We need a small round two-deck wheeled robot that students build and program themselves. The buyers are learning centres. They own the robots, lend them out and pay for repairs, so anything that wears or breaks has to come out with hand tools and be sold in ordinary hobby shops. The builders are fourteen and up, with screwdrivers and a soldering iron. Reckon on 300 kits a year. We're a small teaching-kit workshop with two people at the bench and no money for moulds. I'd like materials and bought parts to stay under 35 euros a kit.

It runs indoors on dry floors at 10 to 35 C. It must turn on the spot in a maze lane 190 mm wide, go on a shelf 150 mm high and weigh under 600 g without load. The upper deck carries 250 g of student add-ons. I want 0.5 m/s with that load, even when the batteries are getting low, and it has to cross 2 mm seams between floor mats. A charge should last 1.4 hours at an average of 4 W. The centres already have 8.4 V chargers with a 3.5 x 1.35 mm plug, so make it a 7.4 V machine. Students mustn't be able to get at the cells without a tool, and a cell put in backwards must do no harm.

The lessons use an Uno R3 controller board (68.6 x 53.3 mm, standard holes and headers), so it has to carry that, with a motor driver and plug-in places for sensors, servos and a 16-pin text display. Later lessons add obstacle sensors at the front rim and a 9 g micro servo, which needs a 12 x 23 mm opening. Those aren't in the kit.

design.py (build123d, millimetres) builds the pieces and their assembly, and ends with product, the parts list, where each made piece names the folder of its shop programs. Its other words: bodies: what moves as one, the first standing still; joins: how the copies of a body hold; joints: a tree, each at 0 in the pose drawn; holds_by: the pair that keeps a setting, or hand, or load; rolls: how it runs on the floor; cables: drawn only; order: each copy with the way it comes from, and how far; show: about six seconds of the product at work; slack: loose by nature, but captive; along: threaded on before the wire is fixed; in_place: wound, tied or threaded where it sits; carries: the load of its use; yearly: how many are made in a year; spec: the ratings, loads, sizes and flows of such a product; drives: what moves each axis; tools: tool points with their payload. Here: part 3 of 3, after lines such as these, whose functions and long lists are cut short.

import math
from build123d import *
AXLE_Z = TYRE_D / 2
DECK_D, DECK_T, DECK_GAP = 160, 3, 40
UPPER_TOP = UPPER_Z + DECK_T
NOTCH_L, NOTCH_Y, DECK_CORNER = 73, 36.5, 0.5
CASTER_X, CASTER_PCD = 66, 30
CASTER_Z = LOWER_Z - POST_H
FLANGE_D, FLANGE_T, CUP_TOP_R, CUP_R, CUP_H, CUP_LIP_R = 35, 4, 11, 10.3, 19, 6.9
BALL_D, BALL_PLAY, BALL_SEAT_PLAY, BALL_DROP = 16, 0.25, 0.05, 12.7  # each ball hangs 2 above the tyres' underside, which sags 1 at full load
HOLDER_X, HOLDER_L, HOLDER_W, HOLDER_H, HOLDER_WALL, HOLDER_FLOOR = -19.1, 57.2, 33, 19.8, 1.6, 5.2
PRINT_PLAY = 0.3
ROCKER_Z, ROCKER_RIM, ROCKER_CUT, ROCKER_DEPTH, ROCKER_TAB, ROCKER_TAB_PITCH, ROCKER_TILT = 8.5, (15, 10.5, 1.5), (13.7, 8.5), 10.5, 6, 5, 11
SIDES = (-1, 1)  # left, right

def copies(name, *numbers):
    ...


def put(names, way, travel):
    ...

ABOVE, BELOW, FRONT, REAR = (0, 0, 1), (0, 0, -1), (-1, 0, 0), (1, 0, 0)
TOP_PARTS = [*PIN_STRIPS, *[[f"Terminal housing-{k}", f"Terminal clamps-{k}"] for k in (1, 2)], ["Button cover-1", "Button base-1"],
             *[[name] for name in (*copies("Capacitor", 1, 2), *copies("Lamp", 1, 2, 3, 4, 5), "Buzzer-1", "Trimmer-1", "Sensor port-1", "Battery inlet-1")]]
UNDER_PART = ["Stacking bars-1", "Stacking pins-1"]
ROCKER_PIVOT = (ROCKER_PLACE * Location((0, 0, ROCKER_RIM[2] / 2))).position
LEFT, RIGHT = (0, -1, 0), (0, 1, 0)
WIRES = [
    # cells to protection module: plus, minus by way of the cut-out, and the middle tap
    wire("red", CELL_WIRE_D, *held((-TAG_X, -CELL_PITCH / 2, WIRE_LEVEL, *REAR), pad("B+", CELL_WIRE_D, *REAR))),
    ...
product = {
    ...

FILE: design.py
    "joints": [
        *[{"name": name, "type": "hinge", "on": "chassis", "moves": name, "at": [0, side * NOTCH_Y, AXLE_Z], "axis": [0, -1, 0]} for name, side in zip(("left wheel", "right wheel"), SIDES)],
        *[{"name": name, "type": "ball", "on": "chassis", "moves": name, "at": [x, 0, CASTER_Z - BALL_DROP], "axis": [0, -1, 0], "slack": True} for name, x in (("front ball", -CASTER_X), ("rear ball", CASTER_X))],
        {"name": "power", "type": "hinge", "on": "chassis", "moves": "rocker", "at": list(ROCKER_PIVOT), "axis": [0, 0, 1], "range": [0, 2 * ROCKER_TILT], "holds_by": ["Rocker-1", "Rocker housing-1"]},
    ],
    "drives": [{"joint": name, "by": [f"Gearbox-{k}", f"Output shaft-{k}"], "rated": 0.02, "peak": 0.08, "speed": 1440} for k, name in ((1, "left wheel"), (2, "right wheel"))],
    "rolls": {"along": [-1, 0, 0], "wheels": [["left wheel", "Tyre-1"], ["right wheel", "Tyre-2"]]},  # it also steers and spins, by unequal wheel speeds
    "tools": [{"on": "Upper deck-1", "at": [0, 0, UPPER_TOP], "payload_kg": 0.25}],
    "carries": [{"on": ["Upper deck-1"], "newtons": 2.5}],
    "cables": WIRES,
    # Leads are soldered to the motors and the supply before these go on; the motors' are clamped in the terminals once the shield is plugged in
    "order": [
        {"put": ["Lower deck-1"]},
        put(copies("Spacer", 1, 2, 3, 4), ABOVE, 10),
        put(copies("Spacer screw", 1, 2, 3, 4), BELOW, 15),
        *[step for k, side in zip((1, 2), SIDES) for step in (
            {"group": f"drive {k}", "steps": [
                {"put": [f"{name}-{k}" for name in ("Gearbox", "Output shaft", "Motor can", "Motor end cap", "Motor tabs", "Motor strap")]},
                {"put": [f"Cable tie-{k}"], "in_place": "tied"},
                put([f"Motor clamp-{k}"], (0, -side, 0), 10),
                put(copies("Motor screw", 2 * k - 1, 2 * k), (0, side, 0), 28),
                put(copies("Motor nut", 2 * k - 1, 2 * k), (0, -side, 0), 14)]},
            put([f"@drive {k}"], BELOW, 30),
            put(copies("Clamp screw", 2 * k - 1, 2 * k), ABOVE, 12),
            put(copies("Clamp nut", 2 * k - 1, 2 * k), BELOW, 30))],
        {"group": "supply", "steps": [
            {"put": ["Battery holder-1"]},
            put(["Plus contact-1", "Minus contact-1", "Link contact-1"], BELOW, 25),
            put(["Thermal cut-out-1"], BELOW, 25),
            put(["Protection module-1"], ABOVE, 10),
            {"group": "panel", "steps": [
                {"put": ["Switch panel-1"]},
                put(["Charging socket-1"], FRONT, 20),
                put(["Socket nut-1"], REAR, 20),
                put(["Rocker housing-1", "Rocker-1"], FRONT, 20)]},
            put(["@panel"], ABOVE, 30),
            put(["Holder nut-1"], BELOW, 25),
            put(["Holder nut-2"], RIGHT, 12)]},
        put(["@supply"], BELOW, 30),
        put(copies("Holder screw", 1, 2), ABOVE, 10),
        *[step for k in (1, 2) for step in (
            {"group": f"caster {k}", "steps": [
                {"put": [f"Caster cup-{k}", f"Ball-{k}"]},
                put([f"Caster prop-{k}"], ABOVE, 10),
                put([f"Prop screw-{k}"], BELOW, 20)]},
            put(copies("Caster screw", 2 * k - 1, 2 * k), ABOVE, 40),
            put(copies("Caster post", 2 * k - 1, 2 * k), BELOW, 35),
            put([f"@caster {k}"], BELOW, 30),
            put(copies("Caster nut", 2 * k - 1, 2 * k), BELOW, 20))],
        {"group": "upper deck", "steps": [
            {"put": ["Upper deck-1"]},
            put(copies("Rim bracket", 1, 2), ABOVE, 10),
            put(copies("Bracket screw", 1, 2, 3, 4), ABOVE, 20),
            put(copies("Bracket nut", 1, 2, 3, 4), BELOW, 10),
            put(["Long stud-1", "Long stud-2", "Short stud-1"], BELOW, 20),
            put(copies("Stud nut", 1, 2, 3), ABOVE, 15),
            put(["Controller board-1", "Controller sockets-1", "Controller metal-1"], ABOVE, 15),
            put(copies("Stud nut", 4, 5, 6), ABOVE, 15)]},
        put(["@upper deck"], ABOVE, 20),
        put(copies("Spacer screw", 5, 6, 7, 8), ABOVE, 15),
        {"group": "shield", "steps": [
            {"put": ["Shield board-1"]},
            {"group": "driver", "steps": [{"put": ["Heatsink-1", "Heatsink pins-1"]}, put(["Driver body-1", "Driver leads-1"], REAR, 10), put(["Driver screw-1"], REAR, 12)]},
            put(["@driver"], ABOVE, 10),
            put(UNDER_PART, BELOW, 10),
            *[put(part, ABOVE, 35) for part in TOP_PARTS],
            put(["Jumper-1"], ABOVE, 15),
            put(["Heatsink guard-1"], ABOVE, 35),
            put(copies("Guard screw", 1, 2), BELOW, 12)]},
        put(["@shield"], ABOVE, 15),
        put(["Battery plug-1"], ABOVE, 10),
        *[put([f"Wheel rim-{k}", f"Tyre-{k}"], (0, side, 0), 40) for k, side in zip((1, 2), SIDES)],
        put(copies("Cell", 1, 2), BELOW, 20),
        {"put": ["Battery lid-1"], "path": [[HOLDER_WALL + PRINT_PLAY, 0, 0], [0, 0, -20]]},
        put(["Lid screw-1"], BELOW, 15),
    ],
    "show": [
        {"move": {"power": 2 * ROCKER_TILT}, "seconds": 0.4},
        {"light": True, "seconds": 0.3},
        {"move": {"roll": 300}, "seconds": 2},
        {"move": {"roll": -100}, "seconds": 2.3},
        {"move": {"roll": 0}, "seconds": 1},
    ],
    "spec": {"size": [2 * CASTER_X + FLANGE_D, DECK_D, 139], "grams": 526, "volts": 7.4, "watts": 4, "run_hours": 1.4},
}
